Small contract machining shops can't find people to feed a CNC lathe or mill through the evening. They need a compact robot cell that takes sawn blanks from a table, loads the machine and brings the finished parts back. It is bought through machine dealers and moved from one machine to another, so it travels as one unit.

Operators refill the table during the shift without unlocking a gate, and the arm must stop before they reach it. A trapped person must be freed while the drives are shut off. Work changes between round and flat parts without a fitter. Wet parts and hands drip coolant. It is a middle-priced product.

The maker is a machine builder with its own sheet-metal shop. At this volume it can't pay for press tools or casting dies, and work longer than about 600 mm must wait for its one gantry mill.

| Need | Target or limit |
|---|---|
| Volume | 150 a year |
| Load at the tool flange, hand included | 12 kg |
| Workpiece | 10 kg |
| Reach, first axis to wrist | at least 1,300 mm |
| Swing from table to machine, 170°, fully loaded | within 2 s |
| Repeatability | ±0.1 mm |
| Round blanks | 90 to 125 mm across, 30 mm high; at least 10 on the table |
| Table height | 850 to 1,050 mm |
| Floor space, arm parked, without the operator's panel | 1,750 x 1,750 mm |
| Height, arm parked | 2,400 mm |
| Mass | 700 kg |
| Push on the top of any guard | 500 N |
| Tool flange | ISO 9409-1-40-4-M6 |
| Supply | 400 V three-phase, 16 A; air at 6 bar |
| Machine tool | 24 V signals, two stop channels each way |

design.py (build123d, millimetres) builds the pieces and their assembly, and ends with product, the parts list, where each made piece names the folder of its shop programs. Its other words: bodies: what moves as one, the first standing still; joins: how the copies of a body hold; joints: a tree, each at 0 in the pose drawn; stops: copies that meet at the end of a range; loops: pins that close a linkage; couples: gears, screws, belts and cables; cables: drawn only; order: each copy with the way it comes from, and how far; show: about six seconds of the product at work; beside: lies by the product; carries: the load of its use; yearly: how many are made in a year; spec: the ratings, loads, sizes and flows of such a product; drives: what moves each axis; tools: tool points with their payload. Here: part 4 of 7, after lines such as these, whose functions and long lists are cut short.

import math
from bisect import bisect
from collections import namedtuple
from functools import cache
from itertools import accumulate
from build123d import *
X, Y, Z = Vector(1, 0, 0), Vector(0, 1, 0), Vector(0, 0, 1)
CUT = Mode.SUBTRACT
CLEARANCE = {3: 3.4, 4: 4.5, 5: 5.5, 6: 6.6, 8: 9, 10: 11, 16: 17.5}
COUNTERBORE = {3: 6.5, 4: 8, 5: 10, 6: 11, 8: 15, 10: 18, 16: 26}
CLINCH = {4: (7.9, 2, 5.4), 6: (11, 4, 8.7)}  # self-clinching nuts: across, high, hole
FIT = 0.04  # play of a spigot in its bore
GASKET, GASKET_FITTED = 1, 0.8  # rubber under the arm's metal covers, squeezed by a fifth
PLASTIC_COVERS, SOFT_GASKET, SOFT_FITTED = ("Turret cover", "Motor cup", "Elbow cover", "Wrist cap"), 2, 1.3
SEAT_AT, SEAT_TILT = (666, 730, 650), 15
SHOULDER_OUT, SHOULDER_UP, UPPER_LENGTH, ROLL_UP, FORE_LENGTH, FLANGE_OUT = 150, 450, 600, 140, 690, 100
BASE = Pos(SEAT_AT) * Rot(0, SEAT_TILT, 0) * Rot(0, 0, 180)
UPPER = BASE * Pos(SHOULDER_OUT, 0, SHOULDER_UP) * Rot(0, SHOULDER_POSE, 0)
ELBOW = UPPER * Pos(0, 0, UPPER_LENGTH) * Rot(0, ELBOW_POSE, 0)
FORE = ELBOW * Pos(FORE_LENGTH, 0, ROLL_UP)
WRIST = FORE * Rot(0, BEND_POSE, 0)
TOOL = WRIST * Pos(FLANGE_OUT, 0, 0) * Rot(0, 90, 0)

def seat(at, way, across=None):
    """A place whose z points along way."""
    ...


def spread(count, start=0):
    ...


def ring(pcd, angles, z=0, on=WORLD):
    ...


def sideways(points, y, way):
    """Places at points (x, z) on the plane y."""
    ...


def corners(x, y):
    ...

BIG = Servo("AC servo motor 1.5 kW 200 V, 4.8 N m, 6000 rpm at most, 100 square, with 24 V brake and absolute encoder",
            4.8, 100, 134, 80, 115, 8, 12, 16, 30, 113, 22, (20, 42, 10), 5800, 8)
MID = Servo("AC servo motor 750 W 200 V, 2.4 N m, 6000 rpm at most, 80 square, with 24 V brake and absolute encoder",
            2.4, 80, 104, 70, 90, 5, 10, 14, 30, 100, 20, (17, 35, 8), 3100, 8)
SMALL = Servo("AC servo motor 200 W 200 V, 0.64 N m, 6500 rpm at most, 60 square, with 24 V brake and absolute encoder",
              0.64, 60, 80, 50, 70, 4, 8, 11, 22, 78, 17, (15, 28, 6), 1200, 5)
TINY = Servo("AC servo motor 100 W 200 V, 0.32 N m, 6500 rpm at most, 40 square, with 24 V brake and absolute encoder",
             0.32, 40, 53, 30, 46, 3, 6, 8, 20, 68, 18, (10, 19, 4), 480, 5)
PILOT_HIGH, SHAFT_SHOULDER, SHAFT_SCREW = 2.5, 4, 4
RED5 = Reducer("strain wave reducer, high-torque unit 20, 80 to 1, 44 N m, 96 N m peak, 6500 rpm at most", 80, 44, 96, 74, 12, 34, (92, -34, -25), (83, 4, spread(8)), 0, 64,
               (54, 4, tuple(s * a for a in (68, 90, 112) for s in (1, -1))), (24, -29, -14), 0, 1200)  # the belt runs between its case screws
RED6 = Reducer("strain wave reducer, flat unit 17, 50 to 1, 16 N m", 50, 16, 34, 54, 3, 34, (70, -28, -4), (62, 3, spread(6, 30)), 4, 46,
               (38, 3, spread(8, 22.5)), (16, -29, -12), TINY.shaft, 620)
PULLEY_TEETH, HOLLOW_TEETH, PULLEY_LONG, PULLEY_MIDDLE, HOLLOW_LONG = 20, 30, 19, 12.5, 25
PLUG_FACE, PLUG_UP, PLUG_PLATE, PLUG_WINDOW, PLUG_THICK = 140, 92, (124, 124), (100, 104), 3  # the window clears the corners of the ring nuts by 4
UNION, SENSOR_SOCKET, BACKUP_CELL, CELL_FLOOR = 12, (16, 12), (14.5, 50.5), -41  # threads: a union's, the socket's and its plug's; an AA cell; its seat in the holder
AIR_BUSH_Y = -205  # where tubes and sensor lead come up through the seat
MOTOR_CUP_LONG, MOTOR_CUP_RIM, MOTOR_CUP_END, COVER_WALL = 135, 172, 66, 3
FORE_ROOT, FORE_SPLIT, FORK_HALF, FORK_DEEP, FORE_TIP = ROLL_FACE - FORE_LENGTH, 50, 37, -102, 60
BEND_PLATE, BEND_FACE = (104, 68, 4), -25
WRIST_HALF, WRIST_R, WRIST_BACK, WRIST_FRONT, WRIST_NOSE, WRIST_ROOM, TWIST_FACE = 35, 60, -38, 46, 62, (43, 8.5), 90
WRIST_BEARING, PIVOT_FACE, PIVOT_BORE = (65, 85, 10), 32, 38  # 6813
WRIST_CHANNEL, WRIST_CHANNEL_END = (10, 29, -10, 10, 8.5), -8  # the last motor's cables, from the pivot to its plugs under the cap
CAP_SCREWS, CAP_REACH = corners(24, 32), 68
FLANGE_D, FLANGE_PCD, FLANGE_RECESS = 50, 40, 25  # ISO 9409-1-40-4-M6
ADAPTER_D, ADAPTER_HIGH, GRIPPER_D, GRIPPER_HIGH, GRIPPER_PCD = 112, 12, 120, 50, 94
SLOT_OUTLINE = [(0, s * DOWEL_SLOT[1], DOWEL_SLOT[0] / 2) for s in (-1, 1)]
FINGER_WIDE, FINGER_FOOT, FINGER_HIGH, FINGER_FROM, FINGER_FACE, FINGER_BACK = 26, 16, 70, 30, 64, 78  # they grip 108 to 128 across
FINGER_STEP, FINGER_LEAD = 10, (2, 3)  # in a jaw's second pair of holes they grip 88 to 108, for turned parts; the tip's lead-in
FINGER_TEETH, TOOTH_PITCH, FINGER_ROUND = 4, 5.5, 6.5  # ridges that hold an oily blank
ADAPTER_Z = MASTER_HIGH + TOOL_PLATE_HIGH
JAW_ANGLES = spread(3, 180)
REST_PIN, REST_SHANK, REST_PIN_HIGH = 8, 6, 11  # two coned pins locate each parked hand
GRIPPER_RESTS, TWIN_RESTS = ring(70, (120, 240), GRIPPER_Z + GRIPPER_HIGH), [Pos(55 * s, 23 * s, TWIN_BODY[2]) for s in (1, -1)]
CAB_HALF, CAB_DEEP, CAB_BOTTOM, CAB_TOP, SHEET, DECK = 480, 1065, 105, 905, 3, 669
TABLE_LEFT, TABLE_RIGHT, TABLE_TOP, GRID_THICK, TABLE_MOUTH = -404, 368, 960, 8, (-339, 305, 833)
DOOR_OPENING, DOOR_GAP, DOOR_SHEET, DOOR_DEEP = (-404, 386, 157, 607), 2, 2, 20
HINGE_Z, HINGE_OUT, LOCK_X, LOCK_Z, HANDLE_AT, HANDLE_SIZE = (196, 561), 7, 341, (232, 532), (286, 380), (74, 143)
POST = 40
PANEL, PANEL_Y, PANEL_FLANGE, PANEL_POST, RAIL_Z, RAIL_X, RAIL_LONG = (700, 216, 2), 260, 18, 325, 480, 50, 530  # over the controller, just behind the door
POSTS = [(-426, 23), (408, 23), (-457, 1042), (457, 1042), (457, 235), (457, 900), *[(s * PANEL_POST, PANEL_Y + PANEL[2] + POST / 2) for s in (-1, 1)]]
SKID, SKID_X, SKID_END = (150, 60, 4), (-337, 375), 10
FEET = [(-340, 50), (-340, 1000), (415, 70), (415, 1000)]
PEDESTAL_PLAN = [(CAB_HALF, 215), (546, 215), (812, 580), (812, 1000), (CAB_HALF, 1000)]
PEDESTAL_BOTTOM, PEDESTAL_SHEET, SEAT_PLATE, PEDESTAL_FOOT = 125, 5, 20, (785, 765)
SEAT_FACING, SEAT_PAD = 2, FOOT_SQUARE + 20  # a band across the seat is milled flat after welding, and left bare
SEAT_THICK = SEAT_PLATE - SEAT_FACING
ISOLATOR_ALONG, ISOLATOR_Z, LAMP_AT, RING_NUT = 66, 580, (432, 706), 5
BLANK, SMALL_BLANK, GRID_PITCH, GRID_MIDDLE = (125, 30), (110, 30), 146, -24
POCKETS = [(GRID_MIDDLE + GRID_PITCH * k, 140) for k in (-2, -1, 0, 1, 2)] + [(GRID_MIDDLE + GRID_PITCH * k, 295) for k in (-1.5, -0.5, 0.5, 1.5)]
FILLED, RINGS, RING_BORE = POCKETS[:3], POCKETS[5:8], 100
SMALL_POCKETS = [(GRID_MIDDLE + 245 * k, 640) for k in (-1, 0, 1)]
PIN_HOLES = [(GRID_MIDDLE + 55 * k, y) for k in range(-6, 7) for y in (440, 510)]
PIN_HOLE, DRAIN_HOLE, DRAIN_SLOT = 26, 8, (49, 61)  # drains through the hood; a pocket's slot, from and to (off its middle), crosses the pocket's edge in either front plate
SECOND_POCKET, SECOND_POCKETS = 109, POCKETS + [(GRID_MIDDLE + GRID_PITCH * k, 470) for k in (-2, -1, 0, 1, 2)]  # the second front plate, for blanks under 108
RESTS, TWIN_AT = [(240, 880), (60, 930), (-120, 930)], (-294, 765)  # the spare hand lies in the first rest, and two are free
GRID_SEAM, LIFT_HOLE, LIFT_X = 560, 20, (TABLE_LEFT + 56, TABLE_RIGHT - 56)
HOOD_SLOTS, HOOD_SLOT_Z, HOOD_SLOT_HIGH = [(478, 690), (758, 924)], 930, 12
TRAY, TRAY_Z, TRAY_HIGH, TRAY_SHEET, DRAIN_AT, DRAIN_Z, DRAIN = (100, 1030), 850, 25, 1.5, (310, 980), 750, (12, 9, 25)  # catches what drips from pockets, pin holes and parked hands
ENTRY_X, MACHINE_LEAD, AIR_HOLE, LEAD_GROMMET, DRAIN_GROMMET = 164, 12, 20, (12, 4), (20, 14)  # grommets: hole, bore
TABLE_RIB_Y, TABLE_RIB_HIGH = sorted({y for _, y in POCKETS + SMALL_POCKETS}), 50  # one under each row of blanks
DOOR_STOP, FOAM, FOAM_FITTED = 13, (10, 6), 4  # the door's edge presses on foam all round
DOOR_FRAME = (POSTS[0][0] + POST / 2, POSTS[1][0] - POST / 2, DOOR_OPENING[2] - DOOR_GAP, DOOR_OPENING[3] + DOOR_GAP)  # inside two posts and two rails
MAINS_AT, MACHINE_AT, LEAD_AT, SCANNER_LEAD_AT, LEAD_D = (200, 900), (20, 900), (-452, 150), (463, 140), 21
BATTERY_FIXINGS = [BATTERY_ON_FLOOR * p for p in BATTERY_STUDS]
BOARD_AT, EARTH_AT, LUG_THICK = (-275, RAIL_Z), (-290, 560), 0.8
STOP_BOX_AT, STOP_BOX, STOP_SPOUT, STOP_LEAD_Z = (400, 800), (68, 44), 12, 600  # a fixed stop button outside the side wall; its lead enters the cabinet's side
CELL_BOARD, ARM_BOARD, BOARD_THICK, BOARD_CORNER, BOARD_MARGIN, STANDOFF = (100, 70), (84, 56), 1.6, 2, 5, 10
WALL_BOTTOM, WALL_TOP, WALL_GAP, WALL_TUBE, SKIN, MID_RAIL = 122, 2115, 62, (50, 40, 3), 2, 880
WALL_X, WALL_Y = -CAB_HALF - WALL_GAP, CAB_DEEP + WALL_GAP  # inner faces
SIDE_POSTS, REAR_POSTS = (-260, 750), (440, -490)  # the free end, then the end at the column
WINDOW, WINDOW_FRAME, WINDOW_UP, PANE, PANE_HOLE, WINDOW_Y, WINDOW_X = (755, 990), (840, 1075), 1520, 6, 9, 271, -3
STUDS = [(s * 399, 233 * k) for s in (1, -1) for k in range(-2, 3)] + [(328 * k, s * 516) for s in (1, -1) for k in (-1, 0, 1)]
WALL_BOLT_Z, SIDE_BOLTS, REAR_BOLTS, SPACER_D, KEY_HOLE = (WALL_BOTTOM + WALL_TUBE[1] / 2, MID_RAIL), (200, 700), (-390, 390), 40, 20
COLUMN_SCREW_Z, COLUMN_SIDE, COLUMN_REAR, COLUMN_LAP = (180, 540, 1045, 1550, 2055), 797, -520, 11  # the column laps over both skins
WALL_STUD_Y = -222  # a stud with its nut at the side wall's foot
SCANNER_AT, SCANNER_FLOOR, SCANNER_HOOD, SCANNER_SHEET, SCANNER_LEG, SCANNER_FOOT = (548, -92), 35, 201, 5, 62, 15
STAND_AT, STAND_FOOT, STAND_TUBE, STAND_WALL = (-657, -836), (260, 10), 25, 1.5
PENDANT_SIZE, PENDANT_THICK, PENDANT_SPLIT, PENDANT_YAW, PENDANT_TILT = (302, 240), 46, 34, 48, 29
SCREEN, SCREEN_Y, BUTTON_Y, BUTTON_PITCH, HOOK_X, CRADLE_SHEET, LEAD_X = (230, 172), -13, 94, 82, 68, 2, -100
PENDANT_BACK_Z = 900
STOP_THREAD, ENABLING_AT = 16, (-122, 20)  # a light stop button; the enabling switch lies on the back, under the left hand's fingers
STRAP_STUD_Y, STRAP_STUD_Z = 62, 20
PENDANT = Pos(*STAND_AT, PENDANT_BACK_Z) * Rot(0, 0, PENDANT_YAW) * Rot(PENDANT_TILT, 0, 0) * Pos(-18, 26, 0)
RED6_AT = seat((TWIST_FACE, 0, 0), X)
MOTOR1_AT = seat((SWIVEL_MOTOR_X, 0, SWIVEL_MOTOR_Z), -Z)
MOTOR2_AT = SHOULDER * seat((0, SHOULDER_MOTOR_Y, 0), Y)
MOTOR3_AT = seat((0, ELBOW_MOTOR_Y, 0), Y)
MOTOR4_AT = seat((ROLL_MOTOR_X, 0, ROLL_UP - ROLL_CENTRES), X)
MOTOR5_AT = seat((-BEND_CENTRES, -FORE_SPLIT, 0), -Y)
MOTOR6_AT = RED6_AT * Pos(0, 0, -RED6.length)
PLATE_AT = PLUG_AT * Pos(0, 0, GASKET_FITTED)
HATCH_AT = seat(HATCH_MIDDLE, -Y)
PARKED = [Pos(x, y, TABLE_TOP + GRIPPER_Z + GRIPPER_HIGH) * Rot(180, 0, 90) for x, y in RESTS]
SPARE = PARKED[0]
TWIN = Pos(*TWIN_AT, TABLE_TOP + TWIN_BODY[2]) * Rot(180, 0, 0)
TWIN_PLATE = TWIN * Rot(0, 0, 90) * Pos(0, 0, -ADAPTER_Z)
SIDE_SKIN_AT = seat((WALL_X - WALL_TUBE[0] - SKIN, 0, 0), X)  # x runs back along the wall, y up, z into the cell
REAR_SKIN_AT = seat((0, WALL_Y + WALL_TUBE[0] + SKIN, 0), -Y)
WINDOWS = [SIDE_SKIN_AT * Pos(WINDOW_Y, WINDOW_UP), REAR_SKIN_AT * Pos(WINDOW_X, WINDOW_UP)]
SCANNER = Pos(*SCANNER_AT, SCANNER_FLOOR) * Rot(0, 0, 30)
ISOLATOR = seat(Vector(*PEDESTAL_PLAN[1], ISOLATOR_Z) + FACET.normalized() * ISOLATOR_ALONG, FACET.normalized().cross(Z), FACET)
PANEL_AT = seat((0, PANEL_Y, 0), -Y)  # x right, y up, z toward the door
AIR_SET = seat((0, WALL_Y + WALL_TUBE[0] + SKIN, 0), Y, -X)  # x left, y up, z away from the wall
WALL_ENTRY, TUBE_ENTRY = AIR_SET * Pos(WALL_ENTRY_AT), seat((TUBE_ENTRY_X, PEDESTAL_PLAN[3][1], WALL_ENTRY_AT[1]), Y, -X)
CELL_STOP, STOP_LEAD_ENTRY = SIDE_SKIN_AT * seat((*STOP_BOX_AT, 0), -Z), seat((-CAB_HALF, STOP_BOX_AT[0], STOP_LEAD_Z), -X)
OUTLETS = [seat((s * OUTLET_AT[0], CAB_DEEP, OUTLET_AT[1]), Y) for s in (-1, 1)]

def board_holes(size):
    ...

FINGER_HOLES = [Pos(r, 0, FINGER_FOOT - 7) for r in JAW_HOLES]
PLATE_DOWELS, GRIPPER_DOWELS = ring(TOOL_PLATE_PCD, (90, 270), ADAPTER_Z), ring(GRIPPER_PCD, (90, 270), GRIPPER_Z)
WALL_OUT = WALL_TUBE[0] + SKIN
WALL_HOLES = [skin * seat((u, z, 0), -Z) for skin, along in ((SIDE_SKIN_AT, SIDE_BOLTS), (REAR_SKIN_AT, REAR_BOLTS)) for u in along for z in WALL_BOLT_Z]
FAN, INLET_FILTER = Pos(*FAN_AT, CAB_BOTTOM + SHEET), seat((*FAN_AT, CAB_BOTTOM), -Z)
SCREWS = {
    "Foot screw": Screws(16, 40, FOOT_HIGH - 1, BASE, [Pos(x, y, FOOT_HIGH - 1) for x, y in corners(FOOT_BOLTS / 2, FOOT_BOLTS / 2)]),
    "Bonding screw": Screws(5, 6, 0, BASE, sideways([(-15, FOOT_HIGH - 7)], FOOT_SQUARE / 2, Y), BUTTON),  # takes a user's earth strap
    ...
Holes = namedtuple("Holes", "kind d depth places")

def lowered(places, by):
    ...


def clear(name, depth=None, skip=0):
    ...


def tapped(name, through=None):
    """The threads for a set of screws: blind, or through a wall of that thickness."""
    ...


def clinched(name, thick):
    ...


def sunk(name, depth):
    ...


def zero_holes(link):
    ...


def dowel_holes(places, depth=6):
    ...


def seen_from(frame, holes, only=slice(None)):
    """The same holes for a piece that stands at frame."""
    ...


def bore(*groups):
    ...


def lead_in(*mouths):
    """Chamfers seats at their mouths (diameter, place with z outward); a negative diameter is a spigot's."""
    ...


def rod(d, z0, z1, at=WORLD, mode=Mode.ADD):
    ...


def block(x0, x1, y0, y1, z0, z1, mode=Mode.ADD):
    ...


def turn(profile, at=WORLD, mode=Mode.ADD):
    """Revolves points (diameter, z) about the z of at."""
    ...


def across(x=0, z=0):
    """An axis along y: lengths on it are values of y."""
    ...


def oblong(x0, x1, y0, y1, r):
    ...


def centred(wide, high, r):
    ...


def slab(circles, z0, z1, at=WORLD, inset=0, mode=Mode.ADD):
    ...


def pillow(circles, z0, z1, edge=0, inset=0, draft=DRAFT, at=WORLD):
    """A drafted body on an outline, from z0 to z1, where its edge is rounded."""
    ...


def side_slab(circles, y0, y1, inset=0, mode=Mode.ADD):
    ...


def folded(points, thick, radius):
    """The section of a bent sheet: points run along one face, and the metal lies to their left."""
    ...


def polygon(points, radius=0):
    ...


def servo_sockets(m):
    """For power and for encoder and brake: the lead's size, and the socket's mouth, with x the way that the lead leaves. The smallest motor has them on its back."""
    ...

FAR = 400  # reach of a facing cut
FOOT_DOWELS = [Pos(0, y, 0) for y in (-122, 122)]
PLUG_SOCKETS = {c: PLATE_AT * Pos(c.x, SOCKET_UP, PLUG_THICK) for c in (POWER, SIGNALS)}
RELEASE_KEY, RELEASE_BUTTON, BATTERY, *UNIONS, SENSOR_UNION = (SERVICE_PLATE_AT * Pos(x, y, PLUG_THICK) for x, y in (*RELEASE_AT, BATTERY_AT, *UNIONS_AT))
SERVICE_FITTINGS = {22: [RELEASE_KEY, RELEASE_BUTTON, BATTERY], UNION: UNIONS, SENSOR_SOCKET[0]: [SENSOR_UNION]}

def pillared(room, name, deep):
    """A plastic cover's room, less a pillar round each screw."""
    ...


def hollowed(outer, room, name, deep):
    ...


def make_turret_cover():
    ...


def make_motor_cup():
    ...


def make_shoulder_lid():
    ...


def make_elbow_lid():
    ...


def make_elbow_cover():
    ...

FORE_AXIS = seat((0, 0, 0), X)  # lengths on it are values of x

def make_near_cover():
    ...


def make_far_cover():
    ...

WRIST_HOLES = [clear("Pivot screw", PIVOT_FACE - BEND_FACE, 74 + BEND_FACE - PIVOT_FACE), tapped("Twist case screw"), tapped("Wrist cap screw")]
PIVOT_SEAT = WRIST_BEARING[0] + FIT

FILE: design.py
WRIST_MOUTHS = [(PIVOT_SEAT, seat((0, WRIST_HALF, 0), Y)), (RED5.output, seat((0, -WRIST_HALF, 0), -Y)), (RED6.body, seat((WRIST_NOSE, 0, 0), X))]
WRIST_POCKET = centred(WRIST_ROOM[0], WRIST_ROOM[0], WRIST_ROOM[1])


def make_wrist_housing():
    with BuildPart() as wrist:
        rod(2 * WRIST_R, -WRIST_HALF, WRIST_HALF, across())
        block(WRIST_BACK, WRIST_FRONT, -FAR, FAR, -FAR, FAR, Mode.INTERSECT)
        rod(RED6.flange[0] - 1, 0, WRIST_NOSE, FORE_AXIS)
        slab(WRIST_POCKET, WRIST_BACK, WRIST_NOSE, FORE_AXIS, mode=CUT)
        slab(oblong(*WRIST_CHANNEL), WRIST_BACK, WRIST_CHANNEL_END, FORE_AXIS, mode=CUT)
        rod(RED6.body, TWIST_FACE - RED6.length - 1, WRIST_NOSE, FORE_AXIS, CUT)
        rod(RED5.output, -FAR, BEND_FACE, across(), CUT)
        rod(PIVOT_SEAT, PIVOT_FACE, FAR, across(), CUT)
        rod(PIVOT_BORE, 0, FAR, across(), CUT)
        lead_in(*WRIST_MOUTHS)
        bore(*WRIST_HOLES, zero_holes("wrist"))
    return wrist.part


@cache
def make_wrist_cap():
    shapes = []
    for w in (0, 2.5):
        with BuildPart() as shape:
            side_slab([(-14, 0, 50), (30 - CAP_REACH, 8, 30), (30 - CAP_REACH, -8, 30)], w - WRIST_HALF, WRIST_HALF - w, w)
            fillet(shape.edges().group_by(Axis.Y)[0] + shape.edges().group_by(Axis.Y)[-1], 6 - w)
            block(WRIST_BACK + w, FAR, -FAR, FAR, -FAR, FAR, CUT)
        shapes.append(shape.part)
    with BuildPart() as cap:
        hollowed(shapes[0], pillared(shapes[1], "Wrist cap screw", 30), "Wrist cap screw", 30)
    return cap.part


PIVOT_AT = seat((0, PIVOT_FACE, 0), Y)
PIVOT_LONG = FORE_SPLIT - PIVOT_FACE
# It slides into the bearing by hand, and its collar stays clear of the ring: retaining compound fixes the ring where the screws leave it.
PIVOT_PROFILE = [(PIVOT_BORE, 0), (WRIST_BEARING[0] - 1, 0), (WRIST_BEARING[0] - FIT, 0.5), (WRIST_BEARING[0] - FIT, PIVOT_LONG + 0.5),
                 (WRIST_BEARING[0] + 5, PIVOT_LONG + 0.5), (WRIST_BEARING[0] + 5, PIVOT_LONG + 3), (PIVOT_BORE + 2, PIVOT_LONG + 3), (PIVOT_BORE, PIVOT_LONG + 2)]
PIVOT_HOLES = [seen_from(PIVOT_AT, h) for h in (clear("Pivot screw", 74 + BEND_FACE - PIVOT_FACE), sunk("Pivot screw", FORE_SPLIT + 3 - 74 - BEND_FACE))]


def make_wrist_pivot():
    with BuildPart() as pivot:
        turn(PIVOT_PROFILE)
        bore(*PIVOT_HOLES)
    return pivot.part


# Each cover with the way it lifts off, in its link's frame; it stands on its gasket.
COVERS = {"Turret cover": Z, "Motor cup": -Y, "Shoulder lid": Y, "Elbow lid": Y, "Elbow cover": -Y, "Near cover": Y, "Far cover": -Y, "Wrist cap": -X, "Plug plate": X,
          "Service plate": -Y, "Arm hatch": -Y}


def raised(cover):
    return SOFT_FITTED if cover in PLASTIC_COVERS else GASKET_FITTED * (cover in COVERS)


def joint_face(cover):
    s = SCREWS[cover + " screw"]
    return s.places[0] * Pos(0, 0, -s.grip)


def on_gasket(cover):
    return SCREWS[cover + " screw"].frame * Pos(COVERS[cover] * raised(cover))


def under(cover):
    return SCREWS[cover + " screw"].frame * joint_face(cover)


def cover_gasket(cover, part):
    """The print of a cover's rim and screw bosses; a boss that stands free hangs on a tab."""
    faces = [f for f in (joint_face(cover).inverse() * part).faces() if abs(f.center().Z) < 0.01 and f.bounding_box().size.Z < 0.05]
    *bosses, rim = [Face(f.outer_wire(), f.inner_wires()) for f in sorted(faces, key=lambda f: f.area)]
    thick = SOFT_GASKET if cover in PLASTIC_COVERS else GASKET
    with BuildPart() as gasket:
        for face in (rim, *bosses):
            extrude(face, thick, dir=Z)
        for face in bosses:
            slab([(p.X, p.Y, 1.8) for p in face.closest_points(rim)], 0, thick)
    return gasket.part


def make_turret_gasket():
    return cover_gasket("Turret cover", make_turret_cover())


def make_cup_gasket():
    return cover_gasket("Motor cup", make_motor_cup())


def make_shoulder_lid_gasket():
    return cover_gasket("Shoulder lid", make_shoulder_lid())


def make_elbow_lid_gasket():
    return cover_gasket("Elbow lid", make_elbow_lid())


def make_elbow_cover_gasket():
    return cover_gasket("Elbow cover", make_elbow_cover())


def make_near_gasket():
    return cover_gasket("Near cover", make_near_cover())


def make_far_gasket():
    return cover_gasket("Far cover", make_far_cover())


def make_wrist_gasket():
    return cover_gasket("Wrist cap", make_wrist_cap())


FLANGE_THICK = FLANGE_OUT - TWIST_FACE
FLANGE_PROFILE = [(FLANGE_RECESS, 0), (RED6.output, 0), (RED6.output, -2), (FLANGE_D, -2), (FLANGE_D, FLANGE_THICK - 0.5), (FLANGE_D - 1, FLANGE_THICK),
                  (FLANGE_RECESS + 1, FLANGE_THICK), (FLANGE_RECESS, FLANGE_THICK - 0.5)]
FLANGE_HOLES = [seen_from(RED6_AT, clear("Flange screw")), seen_from(RED6_AT, sunk("Flange screw", FLANGE_THICK - 6.5)),
                Holes("thread", 6, FLANGE_THICK, ring(FLANGE_PCD, spread(4, 45), FLANGE_THICK)), Holes("ream", 6, 6, ring(FLANGE_PCD, [-90], FLANGE_THICK))]


def make_tool_flange():
    with BuildPart() as flange:
        turn(FLANGE_PROFILE)
        bore(*FLANGE_HOLES)
    return flange.part

ADAPTER_PROFILE = [(16, 0), (ADAPTER_D - 2, 0), (ADAPTER_D, 1), (ADAPTER_D, ADAPTER_HIGH - 1), (ADAPTER_D - 2, ADAPTER_HIGH), (16, ADAPTER_HIGH)]
ADAPTER_DRILLING = [seen_from(TOOL * Pos(0, 0, ADAPTER_Z), h, slice(0, n)) for h, n in ((clear("Adapter screw"), 4), (sunk("Adapter screw", 6), 4), (clear("Gripper screw"), 3))]
ADAPTER_DOWELS = [Pos(p.position.X, p.position.Y, ADAPTER_HIGH) for p in PLATE_DOWELS + GRIPPER_DOWELS]
ADAPTER_REAMING, ADAPTER_SLOTS = dowel_holes(ADAPTER_DOWELS[::2], ADAPTER_HIGH), ADAPTER_DOWELS[1::2]


@cache
def make_adapter():
    with BuildPart() as adapter:
        turn(ADAPTER_PROFILE)
        bore(*ADAPTER_DRILLING, ADAPTER_REAMING)
        for at in ADAPTER_SLOTS:
            slab(SLOT_OUTLINE, -ADAPTER_HIGH, 0, at, mode=CUT)
    return adapter.part


FINGER_SIDE = [(FINGER_FROM, 0), (FINGER_BACK, 0), (FINGER_BACK, FINGER_HIGH - 4), (FINGER_BACK - 4, FINGER_HIGH), (FINGER_FACE + FINGER_LEAD[0], FINGER_HIGH),
               (FINGER_FACE, FINGER_HIGH - FINGER_LEAD[1]), (FINGER_FACE, FINGER_FOOT), (FINGER_FROM, FINGER_FOOT)]
FINGER_DRILLING = [Holes("drill", CLEARANCE[6], FINGER_FOOT - 7, FINGER_HOLES), Holes("spot", COUNTERBORE[6], 11, lowered(FINGER_HOLES, -11))]


def finger_side():
    face = polygon(FINGER_SIDE)
    face = face.fillet_2d(FINGER_ROUND, [face.vertices().sort_by_distance((FINGER_FACE, FINGER_FOOT))[0]])
    flutes = [(FINGER_FACE + 0.5 - FINGER_ROUND, FINGER_HIGH - FINGER_LEAD[1] - 0.5 - TOOTH_PITCH * (k + 0.5)) for k in range(FINGER_TEETH)]
    return face.cut(*[Face(Wire.make_circle(FINGER_ROUND, Plane(at))) for at in flutes]).face()


@cache
def make_finger():
    with BuildPart() as finger:
        extrude(Plane.XZ * finger_side(), FINGER_WIDE / 2, both=True)
        bore(*FINGER_DRILLING)
    return finger.part


# ================================================================ the cell
def upright_plate(points, y0, thick):
    extrude(Plane.XZ.offset(-y0) * polygon(points), thick, dir=Y)


def tube(wide, high, wall, z0, z1):
    slab(centred(wide, high, 2 * wall), z0, z1)
    slab(centred(wide, high, 2 * wall), z0, z1, inset=wall, mode=CUT)


def air_slots(at):
    for k in range(-3, 4):
        slab([(s * 40, 13 * k, 4) for s in (-1, 1)], -SHEET, 0, at, mode=CUT)


def make_cabinet_front():
    with BuildPart() as front:
        upright_plate([(-CAB_HALF, CAB_BOTTOM), (CAB_HALF, CAB_BOTTOM), (CAB_HALF, CAB_TOP), (TABLE_RIGHT, CAB_TOP), (TABLE_RIGHT, DECK), (TABLE_LEFT, DECK),
                       (TABLE_LEFT, CAB_TOP), (-CAB_HALF, CAB_TOP)], 0, SHEET)
        side_slab(oblong(*DOOR_OPENING, 3), 0, SHEET, mode=CUT)
        bore(clinched("Scanner bracket screw", SHEET))
    return front.part


DRAIN_EXIT = seat((DRAIN_AT[0], CAB_DEEP, DRAIN_Z), Y)


def make_cabinet_back():
    lip = TABLE_TOP - GRID_THICK
    with BuildPart() as back:
        upright_plate([(-CAB_HALF, CAB_BOTTOM), (CAB_HALF, CAB_BOTTOM), (CAB_HALF, CAB_TOP), (TABLE_RIGHT, CAB_TOP), (TABLE_RIGHT, lip), (TABLE_LEFT, lip),
                       (TABLE_LEFT, CAB_TOP), (-CAB_HALF, CAB_TOP)], CAB_DEEP - SHEET, SHEET)
        for at in OUTLETS:  # the warm air leaves here, through filters
            air_slots(at)
        bore(clinched("Outlet screw", SHEET), Holes("drill", DRAIN_GROMMET[0], SHEET, [DRAIN_EXIT]))
    return back.part


def cabinet_side(points):
    extrude(Plane.XZ.offset(-SHEET) * folded(points, SHEET, SHEET), CAB_DEEP - 2 * SHEET, dir=Y)


def make_cabinet_left():
    with BuildPart() as side:
        cabinet_side([(TABLE_LEFT, CAB_TOP - 30), (TABLE_LEFT, CAB_TOP), (-CAB_HALF, CAB_TOP), (-CAB_HALF, CAB_BOTTOM)])
        bore(Holes("drill", LEAD_GROMMET[0], SHEET, [STOP_LEAD_ENTRY]))
    return side.part


def make_cabinet_right():
    with BuildPart() as side:
        cabinet_side([(CAB_HALF, CAB_BOTTOM), (CAB_HALF, CAB_TOP), (TABLE_RIGHT, CAB_TOP), (TABLE_RIGHT, CAB_TOP - 30)])
        slab(oblong(290, 840, 200, 620, 30), CAB_HALF - 5, CAB_HALF + 5, seat((0, 0, 0), X), mode=CUT)  # into the pedestal
        rod(22.3, CAB_TOP - 5, CAB_TOP, Pos(LAMP_AT), CUT)
    return side.part


FLOOR_FIXINGS = ("Controller", "Fan")
FLOOR_STUDS = [seat((390, 620, CAB_BOTTOM + SHEET), Z, Y), seat((-350, 170, CAB_BOTTOM + SHEET), Z, -Y)]  # earth: for the mains, and for the door's strap


def make_cabinet_floor():
    with BuildPart() as floor:
        block(SHEET - CAB_HALF, CAB_HALF - SHEET, SHEET, CAB_DEEP - SHEET, CAB_BOTTOM, CAB_BOTTOM + SHEET)
        for at, thread in ((MAINS_AT, 25), (MACHINE_AT, 20), (LEAD_AT, 20), (SCANNER_LEAD_AT, 16)):
            rod(thread + 0.3, 0, DECK, Pos(at), CUT)
        air_slots(FAN)
        bore(*[clinched(name + " screw", SHEET) for name in FLOOR_FIXINGS], Holes("drill", 4, SHEET, FLOOR_STUDS + BATTERY_FIXINGS))
    return floor.part


def make_cabinet_deck():
    with BuildPart() as deck:
        block(SHEET - CAB_HALF, CAB_HALF - SHEET, SHEET, CAB_DEEP - SHEET, DECK - SHEET, DECK)
        rod(LEAD_GROMMET[0], 0, DECK, Pos(LAMP_AT), CUT)
        bore(clear("Table screw"))
    return deck.part


POST_LONG = DECK - CAB_BOTTOM - 2 * SHEET


def make_frame_post():
    with BuildPart() as post:
        tube(POST, POST, SHEET, 0, POST_LONG)
    return post.part


def skid_feet(k):
    return Holes("drill", CLEARANCE[16], SKID[2], [seat((x - SKID_X[k], y, 0), -Z) for x, y in FEET[2 * k:2 * k + 2]])


def skid(k):
    with BuildPart() as bar:
        side_slab(oblong(-SKID[0] / 2, SKID[0] / 2, 0, SKID[1], 2 * SKID[2]), SKID_END, CAB_DEEP - SKID_END)
        side_slab(oblong(-SKID[0] / 2, SKID[0] / 2, 0, SKID[1], 2 * SKID[2]), 0, CAB_DEEP, SKID[2], CUT)
        bore(skid_feet(k))
    return bar.part


def make_left_skid():
    return skid(0)


def make_right_skid():
    return skid(1)


def make_skid_cap():
    with BuildPart() as cap:
        side_slab(oblong(-SKID[0] / 2, SKID[0] / 2, 0, SKID[1], 2 * SKID[2]), -SHEET, 0, 1)
    return cap.part


LOCKS = sideways([(LOCK_X, z) for z in LOCK_Z], 0, -Y)


def make_door():
    """A tray whose corners are welded shut and ground; the beads aren't drawn"""
    x0, x1, z0, z1 = (v + s * DOOR_GAP for v, s in zip(DOOR_OPENING, (1, -1, 1, -1)))
    relief = 2 * DOOR_SHEET + 1
    with BuildPart() as door:
        extrude(Pos(0, 0, z0 + relief) * folded([(x0, DOOR_DEEP), (x0, 0), (x1, 0), (x1, DOOR_DEEP)], DOOR_SHEET, DOOR_SHEET), z1 - z0 - 2 * relief, dir=Z)
        extrude(Plane.YZ.offset(x0 + relief) * folded([(DOOR_DEEP, z1), (0, z1), (0, z0), (DOOR_DEEP, z0)], DOOR_SHEET, DOOR_SHEET), x1 - x0 - 2 * relief, dir=X)
        slab(centred(47, 101, 8), -5, 5, seat((HANDLE_AT[0], 0, HANDLE_AT[1]), -Y), mode=CUT)
        bore(Holes("drill", 22.3, DOOR_SHEET, LOCKS), clear("Handle screw"))
    return door.part


def make_door_stop():
    y = DOOR_DEEP + FOAM_FITTED
    with BuildPart() as stop:
        side_slab(oblong(*DOOR_FRAME, 1), y, y + SHEET)
        side_slab(oblong(*DOOR_FRAME, DOOR_STOP + 3), y, y + SHEET, DOOR_STOP, CUT)
    return stop.part


DOOR_RAIL_LONG = DOOR_FRAME[1] - DOOR_FRAME[0]


def make_door_rail():
    with BuildPart() as rail:
        tube(POST, POST, SHEET, 0, DOOR_RAIL_LONG)
    return rail.part


HOOD_TOP = TABLE_TOP - GRID_THICK


def hand_rests(z0, z1):
    """Openings for the fingers of parked hands."""
    for at, hand in zip(RESTS, PARKED):
        rod(44, z0, z1, Pos(at), CUT)
        for angle in JAW_ANGLES:
            jaw = Plane(hand * Rot(0, 0, angle)).x_dir
            slab(oblong(0, FINGER_BACK + 6, -15, 15, 4), z0, z1, seat(at, Z, jaw), mode=CUT)
    slab(centred(2 * FINGER_BACK + 26, 30, 4), z0, z1, Pos(TWIN_AT), mode=CUT)


REST_PINS = [Pos((hand * p).position) for hand, pins in (*[(at, GRIPPER_RESTS) for at in PARKED], (TWIN, TWIN_RESTS)) for p in pins]
REST_HOLES = Holes("ream", REST_SHANK, GRID_THICK, REST_PINS)


def make_table_hood():
    x0, x1 = TABLE_LEFT + 1, TABLE_RIGHT - 1
    with BuildPart() as hood:
        extrude(Plane.XZ.offset(-DOOR_SHEET) * folded([(x1 - 36, DECK), (x1, DECK), (x1, HOOD_TOP), (x0, HOOD_TOP), (x0, DECK), (x0 + 36, DECK)], SHEET, 4),
                CAB_DEEP - SHEET - DOOR_SHEET - 1, dir=Y)
        hand_rests(HOOD_TOP - SHEET, HOOD_TOP)
        for ends in HOOD_SLOTS:
            slab([(y, HOOD_SLOT_Z, HOOD_SLOT_HIGH / 2) for y in ends], x0, x1, seat((0, 0, 0), X), mode=CUT)
        for x, y in POCKETS + SMALL_POCKETS:
            slab([(x, y + r, DRAIN_HOLE / 2) for r in DRAIN_SLOT], HOOD_TOP - SHEET, HOOD_TOP, mode=CUT)
        bore(clinched("Table screw", SHEET), clinched("Grid screw", SHEET),
             Holes("drill", DRAIN_HOLE, SHEET, [Pos(x, y + PIN_HOLE / 2 - 2, HOOD_TOP) for x, y in PIN_HOLES]))
    return hood.part


def make_table_rib():
    x0, x1, top = TABLE_LEFT + 1 + SHEET, TABLE_RIGHT - 1 - SHEET, HOOD_TOP - SHEET
    with BuildPart() as rib:
        upright_plate([(x0, top - TABLE_RIB_HIGH), (x1, top - TABLE_RIB_HIGH), (x1, top - 8), (x1 - 8, top), (x0 + 8, top), (x0, top - 8)], -SHEET / 2, SHEET)
    return rib.part


def make_drip_tray():
    """A channel; the hood's sides close its ends."""
    x0, x1, (y0, y1), top = TABLE_LEFT + 1 + SHEET, TABLE_RIGHT - 1 - SHEET, TRAY, TRAY_Z + TRAY_HIGH
    with BuildPart() as tray:
        extrude(Plane.YZ.offset(x0) * folded([(y0, top), (y0, TRAY_Z), (y1, TRAY_Z), (y1, top)], TRAY_SHEET, 2), x1 - x0, dir=X)
        rod(DRAIN[1], TRAY_Z, top, Pos(DRAIN_AT), CUT)
    return tray.part


def make_table_front():
    left, right, top = TABLE_MOUTH
    with BuildPart() as front:
        upright_plate([(TABLE_LEFT + 1, DECK), (left, DECK), (left, top), (right, top), (right, DECK), (TABLE_RIGHT - 1, DECK), (TABLE_RIGHT - 1, HOOD_TOP),
                       (TABLE_LEFT + 1, HOOD_TOP)], 0, DOOR_SHEET)
        fillet(front.edges().filter_by(Axis.Y).filter_by_position(Axis.Z, top - 1, HOOD_TOP + 1), 6)
    return front.part


def table_plate(y0, y1, lift_y):
    slab(oblong(TABLE_LEFT + 5, TABLE_RIGHT - 5, y0, y1, 8), HOOD_TOP, TABLE_TOP)
    bore(clear("Grid screw"), Holes("drill", LIFT_HOLE, GRID_THICK, [Pos(x, lift_y, TABLE_TOP) for x in LIFT_X]))


def grid_holes(points, d):
    return Holes("drill", d, GRID_THICK, [Pos(x, y, TABLE_TOP) for x, y in points])


def make_grid_plate():
    with BuildPart() as plate:
        table_plate(6, GRID_SEAM - 1, 28)
        bore(grid_holes(POCKETS, BLANK[0] + 1), grid_holes(PIN_HOLES, PIN_HOLE))
    return plate.part


def make_second_grid_plate():
    with BuildPart() as plate:
        table_plate(6, GRID_SEAM - 1, 28)
        bore(grid_holes(SECOND_POCKETS, SECOND_POCKET))
    return plate.part


STOWED = Pos(-17, 450, DECK) * Rot(0, 0, 90) * Pos(18, -282.5, -HOOD_TOP)  # the second plate lies on the deck, turned to pass the table's mouth


def make_rest_plate():
    with BuildPart() as plate:
        table_plate(GRID_SEAM + 1, CAB_DEEP - 6, CAB_DEEP - 28)
        hand_rests(HOOD_TOP, TABLE_TOP)
        bore(grid_holes(SMALL_POCKETS, BLANK[0] + 1), REST_HOLES)
    return plate.part


def blank_profile(d, high):
    return [(0, 0), (d - 2, 0), (d, 1), (d, high - 1), (d - 2, high), (0, high)]


def make_blank():
    with BuildPart() as blank:
        turn(blank_profile(*BLANK))
    return blank.part


def make_ring_blank():
    with BuildPart() as blank:
        turn(blank_profile(*BLANK))
        Hole(RING_BORE / 2)
    return blank.part


def make_small_blank():
    with BuildPart() as blank:
        turn(blank_profile(*SMALL_BLANK))
    return blank.part


def under_seat(x):
    """Height of the seat plate's underside."""
    tilt = math.radians(SEAT_TILT)
    return SEAT_AT[2] - SEAT_THICK / math.cos(tilt) - (x - SEAT_AT[0]) * math.tan(tilt)


def make_pedestal_shell():
    plan = [Vector(p) for p in PEDESTAL_PLAN]
    with BuildPart() as shell:
        extrude(Pos(0, 0, PEDESTAL_BOTTOM) * folded(plan, PEDESTAL_SHEET, 6), CAB_TOP, dir=Z)
        for a, b in zip(plan, plan[1:]):  # each facet's top edge is cut square to the sheet, and is level through the bends
            way, long = (b - a).normalized(), (b - a).length
            edge = lambda s: (s, under_seat((a + way * s).X + max(Z.cross(way).X, 0) * PEDESTAL_SHEET))
            bend = lambda p, *spots: [(s, under_seat(min(p.X + 12, plan[2].X))) for s in spots]
            points = (bend(a, -2, 14) + [edge(16)] if a != plan[0] else [edge(-2)]) + ([edge(long - 16)] + bend(b, long - 14, long + 2) if b != plan[-1] else [edge(long + 2)])
            extrude(Plane(a - Z.cross(way), x_dir=way, z_dir=way.cross(Z)) * polygon(points + [(long + 2, 2 * CAB_TOP), (-2, 2 * CAB_TOP)]), 13, dir=Z.cross(way), mode=CUT)
        rod(20.5, -10, 1, ISOLATOR, CUT)
        bore(seen_from(ISOLATOR.inverse(), clear("Isolator screw")), Holes("drill", AIR_HOLE, PEDESTAL_SHEET, [TUBE_ENTRY]))
    return shell.part


def make_pedestal_floor():
    with BuildPart() as floor:
        extrude(Pos(0, 0, PEDESTAL_BOTTOM - PEDESTAL_SHEET) * polygon(PEDESTAL_PLAN), PEDESTAL_SHEET, dir=Z)
        rod(CLEARANCE[16], 0, DECK, Pos(PEDESTAL_FOOT), CUT)
    return floor.part


SEAT_HOLES = [tapped("Foot screw", SEAT_THICK), Holes("ream", 10, SEAT_THICK, FOOT_DOWELS)]
SEAT_CABLES = oblong(ENTRY_X - 16, ENTRY_X + 16, -42, 42, 12)


def seat_outline():
    inverse = BASE.inverse()
    return polygon([tuple((inverse * Pos(x, y, under_seat(x))).position)[:2] for x, y in PEDESTAL_PLAN], 3)


def seat_blank():
    with BuildPart() as plate:
        extrude(Pos(0, 0, SEAT_FACING) * seat_outline(), SEAT_PLATE, dir=-Z)
        slab(SEAT_CABLES, -SEAT_THICK, SEAT_FACING, mode=CUT)
        rod(AIR_HOLE, -SEAT_THICK, SEAT_FACING, Pos(0, AIR_BUSH_Y), CUT)
    return plate.part


def make_seat_plate():
    with BuildPart() as plate:
        add(seat_blank())
        block(-FAR, FAR, -SEAT_PAD / 2, SEAT_PAD / 2, 0, SEAT_FACING, CUT)
        bore(*SEAT_HOLES)
    return plate.part


KEY_SIGN_AT = BASE * Pos(-85, -210, SEAT_FACING)  # on the seat, below the brake key


def make_key_sign():
    with BuildPart() as sign:
        slab(centred(100, 70, 5), 0, 1)
    return sign.part


def make_pedestal_rib():
    x0, x1 = CAB_HALF, PEDESTAL_PLAN[2][0] - PEDESTAL_SHEET
    with BuildPart() as rib:
        upright_plate([(x0, PEDESTAL_BOTTOM), (x1, PEDESTAL_BOTTOM), (x1, under_seat(x1)), (x0, under_seat(x0))], 0, PEDESTAL_SHEET)
        side_slab(oblong(x0 + 70, x1 - 70, 220, 500, 40), 0, PEDESTAL_SHEET, mode=CUT)
    return rib.part


PANEL_NUTS = [PANEL_AT * seat((p.position.X, p.position.Y, -PANEL[2]), -Z) for name in ("Rail screw", "Earth screw") for p in SCREWS[name].places]
CELL_STANDOFFS = lowered(SCREWS["Cell board screw"].places, BOARD_THICK + STANDOFF)


PANEL_FIXINGS = [PANEL_AT * Pos(x, RAIL_Z + z) for x, z in corners(PANEL_POST, 78)]


def make_electrical_panel():
    wide, high, thick = PANEL
    low, top, front, back = RAIL_Z - high / 2, RAIL_Z + high / 2, PANEL_Y - PANEL_FLANGE, PANEL_Y + thick
    with BuildPart() as panel:
        extrude(Plane.YZ.offset(-wide / 2) * folded([(front, low), (back, low), (back, top), (front, top)], thick, thick), wide, dir=X)
        bore(Holes("drill", CLEARANCE[6], thick, PANEL_FIXINGS), Holes("drill", CLINCH[4][2], thick, PANEL_NUTS),
             Holes("drill", 4.2, thick, [PANEL_AT * p for p in lowered(CELL_STANDOFFS, -thick)]))
    return panel.part


def make_cell_board():
    with BuildPart() as board:
        slab(centred(*CELL_BOARD, BOARD_CORNER), 0, BOARD_THICK)
        with Locations(*board_holes(CELL_BOARD)):
            Hole(1.6)
    return board.part


# The walls' tubes run along their own z, with x across the wall and their outer face at -x.
DEEP, WIDE = WALL_TUBE[:2]
SIDE_X, REAR_Y = WALL_X - DEEP / 2, WALL_Y + DEEP / 2
BAR_LONG = {"end post": WALL_TOP - WALL_BOTTOM, "column post": WALL_TOP - WALL_BOTTOM - WIDE, "side rail": SIDE_POSTS[1] - SIDE_POSTS[0] - WIDE,
            "rear rail": REAR_POSTS[0] - REAR_POSTS[1] - WIDE,
            "side top rail": WALL_Y + DEEP - SIDE_POSTS[0] - WIDE / 2 - 3, "rear top rail": REAR_POSTS[0] - WIDE / 2 - WALL_X}


def side_bar(z):
    return seat((SIDE_X, SIDE_POSTS[0] + WIDE / 2, z), Y, X)


def rear_bar(z):
    return seat((REAR_POSTS[0] - WIDE / 2, REAR_Y, z), -X, -Y)


SIDE_POST_AT = [Pos(SIDE_X, y, WALL_BOTTOM) for y in SIDE_POSTS]
REAR_POST_AT = [Pos(x, REAR_Y, WALL_BOTTOM) * Rot(0, 0, -90) for x in REAR_POSTS]
SPACER_FACES = lowered(WALL_HOLES, WALL_OUT)
# a screw's head lies inside the rail, behind a plugged hole for the key
RAIL_HOLES = [Holes("drill", KEY_HOLE, WALL_TUBE[2], lowered(WALL_HOLES, SKIN)), Holes("drill", CLEARANCE[10], WALL_TUBE[2], [p * Rot(180, 0, 0) for p in SPACER_FACES])]
BAR_HOLES = {"side rail": [seen_from(side_bar(WALL_BOLT_Z[0]), h, slice(0, 4, 2)) for h in RAIL_HOLES],
             "rear rail": [seen_from(rear_bar(WALL_BOLT_Z[0]), h, slice(4, 8, 2)) for h in RAIL_HOLES]}


def wall_bar(name):
    with BuildPart() as bar:
        tube(*WALL_TUBE, 0, BAR_LONG[name])
        bore(*BAR_HOLES.get(name, ()))
    return bar.part


def make_end_post():
    return wall_bar("end post")


def make_column_post():
    return wall_bar("column post")


def make_side_rail():
    return wall_bar("side rail")


def make_rear_rail():
    return wall_bar("rear rail")


def make_side_top_rail():
    return wall_bar("side top rail")


def make_rear_top_rail():
    return wall_bar("rear top rail")


def make_post_cap():
    with BuildPart() as cap:
        slab(centred(DEEP, WIDE, 6), 0, 4)
        slab(centred(DEEP, WIDE, 6), -12, 0, inset=WALL_TUBE[2] + 1.5)
        for z in (-4, -8, -12):  # ribs that bite in the tube
            slab(centred(DEEP, WIDE, 6), z, z + 1, inset=WALL_TUBE[2] - 0.04)
    return cap.part


def wall_skin(at, u0, u1, window, *holes):
    with BuildPart() as skin:
        block(u0, u1, WALL_BOTTOM, WALL_TOP, 0, SKIN)
        slab(centred(*WINDOW, 4), 0, SKIN, Pos(window, WINDOW_UP), mode=CUT)
        bore(Holes("drill", 6, SKIN, [Pos(window + u, WINDOW_UP + v, SKIN) for u, v in STUDS]), seen_from(at, Holes("drill", KEY_HOLE, SKIN, WALL_HOLES)),
             *[seen_from(at, h) for h in (clinched("Column screw", SKIN), *holes)])
    return skin.part


def make_side_skin():
    return wall_skin(SIDE_SKIN_AT, SIDE_POSTS[0] - WIDE / 2 + 5, COLUMN_SIDE + COLUMN_LAP, WINDOW_Y,
                     seen_from(CELL_STOP.inverse(), clinched("Stop box screw", SKIN)), Holes("drill", STOP_SPOUT, SKIN, [CELL_STOP]))


def make_rear_skin():
    return wall_skin(REAR_SKIN_AT, COLUMN_REAR - COLUMN_LAP, REAR_POSTS[0] + WIDE / 2 - 5, WINDOW_X,
                     seen_from(AIR_SET.inverse(), clinched("Air set screw", SKIN)), Holes("drill", AIR_HOLE, SKIN, [WALL_ENTRY]))


def make_corner_column():
    x, y = WALL_X - WALL_OUT - SKIN, WALL_Y + WALL_OUT + SKIN
    with BuildPart() as column:
        extrude(Pos(0, 0, WALL_BOTTOM) * folded([(COLUMN_REAR + COLUMN_LAP, y), (x, y), (x, COLUMN_SIDE - COLUMN_LAP)], SKIN, SKIN), WALL_TOP - WALL_BOTTOM, dir=Z)
        bore(clear("Column screw"))
    return column.part


def make_pane():
    with BuildPart() as pane:
        slab(centred(*WINDOW_FRAME, 10), 0, PANE, inset=2)
        bore(Holes("drill", PANE_HOLE, PANE, [Pos(u, v, PANE) for u, v in STUDS]))  # oversize, for expansion
    return pane.part


def make_window_frame():
    with BuildPart() as frame:
        slab(centred(*WINDOW_FRAME, 10), 0, SHEET)
        slab(centred(*WINDOW, 4), 0, SHEET, mode=CUT)
        bore(Holes("drill", CLEARANCE[6], SHEET, [Pos(u, v, SHEET) for u, v in STUDS]))
    return frame.part


SPACER_THREAD = Holes("tap", 10, 16, [seat((0, 0, 0), -Z)])


def make_wall_spacer():
    with BuildPart() as spacer:
        rod(SPACER_D, 0, WALL_GAP)
        bore(SPACER_THREAD)
    return spacer.part


def make_scanner_bracket():
    x, y = CAB_HALF + 2 * SCANNER_SHEET, -SCANNER_SHEET
    with BuildPart() as bracket:
        extrude(Pos(0, 0, SCANNER_FLOOR) * folded([(CAB_HALF - SCANNER_LEG, y), (x, y), (x, 40)], SCANNER_SHEET, SCANNER_SHEET), SCANNER_HOOD - SCANNER_FLOOR, dir=Z)
        bore(clear("Scanner bracket screw"))
    return bracket.part


def make_scanner_hood():
    with BuildPart() as hood:
        slab([(SCANNER_AT[0] + 2, SCANNER_AT[1] - 18, 72), (508, 22, 14), (428, -10, 8), (438, -82, 8)], SCANNER_HOOD, SCANNER_HOOD + SCANNER_SHEET)
        block(0, CAB_HALF + 1, -1, 100, 0, CAB_TOP, CUT)
    return hood.part


SCANNER_FOOT_HOLES = clear("Scanner screw")


def make_scanner_foot():
    with BuildPart() as foot:
        slab([(SCANNER_AT[0] + 2, SCANNER_AT[1] - 6, 62), (492, 34, 10), (420, 0, 16), (460, -70, 12)], SCANNER_FLOOR - SCANNER_FOOT, SCANNER_FLOOR)
        bore(seen_from(SCANNER.inverse(), SCANNER_FOOT_HOLES))
    return foot.part


def make_stand_foot():
    with BuildPart() as foot:
        rod(STAND_FOOT[0], 0, STAND_FOOT[1])
        Hole(4)  # vents the tube
    return foot.part


STAND_LONG = PENDANT_BACK_Z - CRADLE_SHEET / math.cos(math.radians(PENDANT_TILT)) - STAND_FOOT[1]


def make_stand_tube():
    with BuildPart() as stand:
        tube(STAND_TUBE, STAND_TUBE, STAND_WALL, 0, STAND_LONG + STAND_TUBE)
        split(bisect_by=Plane(Pos(0, 0, STAND_LONG) * Rot(PENDANT_TILT, 0, 0)), keep=Keep.BOTTOM)
    return stand.part


def make_cradle():
    low, top = -PENDANT_SIZE[1] / 2 - CRADLE_SHEET, PENDANT_THICK + CRADLE_SHEET + 1
    with BuildPart() as cradle:
        slab(oblong(-HOOK_X - 14, HOOK_X + 14, -100, 60, 2), -CRADLE_SHEET, 0)
        for x in (-HOOK_X, HOOK_X):
            extrude(Plane.YZ.offset(x - 14) * folded([(low + 18, top), (low, top), (low, -CRADLE_SHEET), (-90, -CRADLE_SHEET)], CRADLE_SHEET, CRADLE_SHEET), 28, dir=X)
    return cradle.part


PENDANT_PLAN = centred(*PENDANT_SIZE, 24)
LEAD_GLAND = seat((LEAD_X, -98, 0), -Z)
BUTTONS = [Pos(k * BUTTON_PITCH, BUTTON_Y, PENDANT_THICK) for k in (-1, 0, 1)]
ENABLING = seat((*ENABLING_AT, 0), -Z)
# square to the drafted side walls
STRAP_STUDS = [Pos(s * PENDANT_SIZE[0] / 2, STRAP_STUD_Y, PENDANT_SPLIT) * Rot(0, s * 91, 0) * Pos(s * (PENDANT_SPLIT - STRAP_STUD_Z), 0) for s in (1, -1)]
STRAP_HOLES = Holes("drill", CLEARANCE[4], COVER_WALL + 1, STRAP_STUDS)


@cache
def pendant_back_room():
    return pillared(pillow(PENDANT_PLAN, PENDANT_SPLIT + 1, COVER_WALL, 2, COVER_WALL, 1), "Pendant screw", PENDANT_SPLIT)


def pendant_back_moulding():
    with BuildPart() as back:
        hollowed(pillow(PENDANT_PLAN, PENDANT_SPLIT, 0, 5, draft=1), pendant_back_room(), "Pendant screw", PENDANT_SPLIT)
        rod(20.3, -10, 1, LEAD_GLAND, CUT)
        rod(22.3, -10, 1, ENABLING, CUT)
    return back.part


def make_pendant_back():
    with BuildPart() as back:
        add(pendant_back_moulding())
        bore(STRAP_HOLES)
    return back.part


@cache
def pendant_front_room():
    with BuildPart() as room:
        add(pillow(PENDANT_PLAN, PENDANT_SPLIT - 1, PENDANT_THICK - 4, 6, COVER_WALL, 1))
        for p in SCREWS["Pendant screw"].places:  # bosses for the inserts
            at = Pos(p.position.X, p.position.Y, PENDANT_SPLIT)
            turn([(0, -1), (10, -1), (10.4, 9), (0, 9)], at, CUT)
            rod(5, -1, 9, at)
    return room.part


def make_pendant_front():
    with BuildPart() as front:
        add(pillow(PENDANT_PLAN, PENDANT_SPLIT, PENDANT_THICK, 10, draft=1))
        add(pendant_front_room(), mode=CUT)
        slab(centred(SCREEN[0] + 0.6, SCREEN[1] + 0.6, 4), PENDANT_THICK - 2, PENDANT_THICK, Pos(0, SCREEN_Y), mode=CUT)
        slab(centred(SCREEN[0] - 21, SCREEN[1] - 21, 2), 0, PENDANT_THICK, Pos(0, SCREEN_Y), mode=CUT)
        bore(Holes("drill", STOP_THREAD + 0.3, 5, BUTTONS[:1]), Holes("drill", 22.3, 5, BUTTONS[1:]))
    return front.part


# ================================================================ assembly
SKIDS = [Pos(x, 0, CAB_BOTTOM - SKID[1]) for x in SKID_X]
FOOT_WALLS = [*[(Pos(x, y, CAB_BOTTOM - SKID[1]), SKID[2]) for x, y in FEET], (Pos(*PEDESTAL_FOOT, PEDESTAL_BOTTOM - PEDESTAL_SHEET), PEDESTAL_SHEET)]

DOOR_RAILS = [seat((DOOR_FRAME[0], POSTS[0][1], z), X) for z in (DOOR_FRAME[2] - POST / 2, DOOR_FRAME[3] + POST / 2)]
WALL_STUD = seat((WALL_X, WALL_STUD_Y, WALL_BOLT_Z[0]), X)
RIB_Y = (650, 900)
HINGES = [Pos(DOOR_OPENING[0] + DOOR_GAP / 2, -HINGE_OUT, z) for z in HINGE_Z]
HANDLE = seat((HANDLE_AT[0], 0, HANDLE_AT[1]), -Y)
STUD_AT = [w * Pos(u, v) for w in WINDOWS for u, v in STUDS]
MAINS_GLAND, MACHINE_GLAND, FLOOR_GLAND, SCANNER_GLAND = (seat((*p, CAB_BOTTOM), -Z) for p in (MAINS_AT, MACHINE_AT, LEAD_AT, SCANNER_LEAD_AT))
MAINS_PLUG, MACHINE_PLUG = seat((MAINS_AT[0], 1040, 32), Y), seat((MACHINE_AT[0], 1040, 30), Y)
WELD_STUDS = [seat((-360, DOOR_SHEET, 240), Y, Z), BASE * PLATE_AT * seat((0, -12, 0), -Z, Y)]  # earth: on the door and on the arm's plug plate
EARTH_STUDS = FLOOR_STUDS + WELD_STUDS
EARTH_POINTS = [PANEL_AT * Pos(EARTH_AT), *EARTH_STUDS]
NEAR = on_gasket("Near cover")
LAMP = Pos(*LAMP_AT, CAB_TOP)
UNLOCKED = [p * Rot(0, 0, -90) for p in LOCKS]
# what a ring nut holds, by thread: its place and the wall's thickness
RINGED = {UNION: [(BASE * p, PLUG_THICK) for p in UNIONS],
          16: [(SCANNER_GLAND, SHEET), (PENDANT * BUTTONS[0], 4), (BASE * SENSOR_UNION, PLUG_THICK)],
          20: [(FLOOR_GLAND, SHEET), (PENDANT * LEAD_GLAND, COVER_WALL), (MACHINE_GLAND, SHEET)],
          22: [(LAMP, SHEET), *[(p, DOOR_SHEET) for p in LOCKS], *[(PENDANT * p, 4) for p in BUTTONS[1:]], (PENDANT * ENABLING, COVER_WALL),
               *[(BASE * p, PLUG_THICK) for p in SERVICE_FITTINGS[22]]],
          25: [(MAINS_GLAND, SHEET)],
          **{c.thread: [(BASE * p, PLUG_THICK)] for c, p in PLUG_SOCKETS.items()}}
TIE_AT = UPPER * HATCH_AT * seat((0, 0, GASKET_FITTED), -Z)
BELT_AT = Pos(0, 0, SHAFT_SHOULDER + PULLEY_MIDDLE)
WRIST_BEARING_AT = FORE * seat((0, FORE_SPLIT - WRIST_BEARING[2], 0), Y)
MOTORS = {BIG: [BASE * MOTOR1_AT, BASE * MOTOR2_AT], MID: [ELBOW * MOTOR3_AT], SMALL: [ELBOW * MOTOR4_AT, FORE * MOTOR5_AT], TINY: [WRIST * MOTOR6_AT]}
CAP_TURNS = {BIG: (0, 90), MID: (-90,), SMALL: (0, 180), TINY: (0,)}  # where each motor's sockets point
MOTOR_CAPS = {m: [at * Rot(0, 0, a) for at, a in zip(MOTORS[m], CAP_TURNS[m])] for m in MOTORS}
MOTOR_PLUGS = [[cap * at for _, at in servo_sockets(m)] for m in MOTORS for cap in MOTOR_CAPS[m]]  # motors 1 to 6: power; encoder and brake
HAND_DOWELS = [hand * p for hand in (TOOL, SPARE) for p in PLATE_DOWELS + GRIPPER_DOWELS] + [TWIN_PLATE * p for p in PLATE_DOWELS]
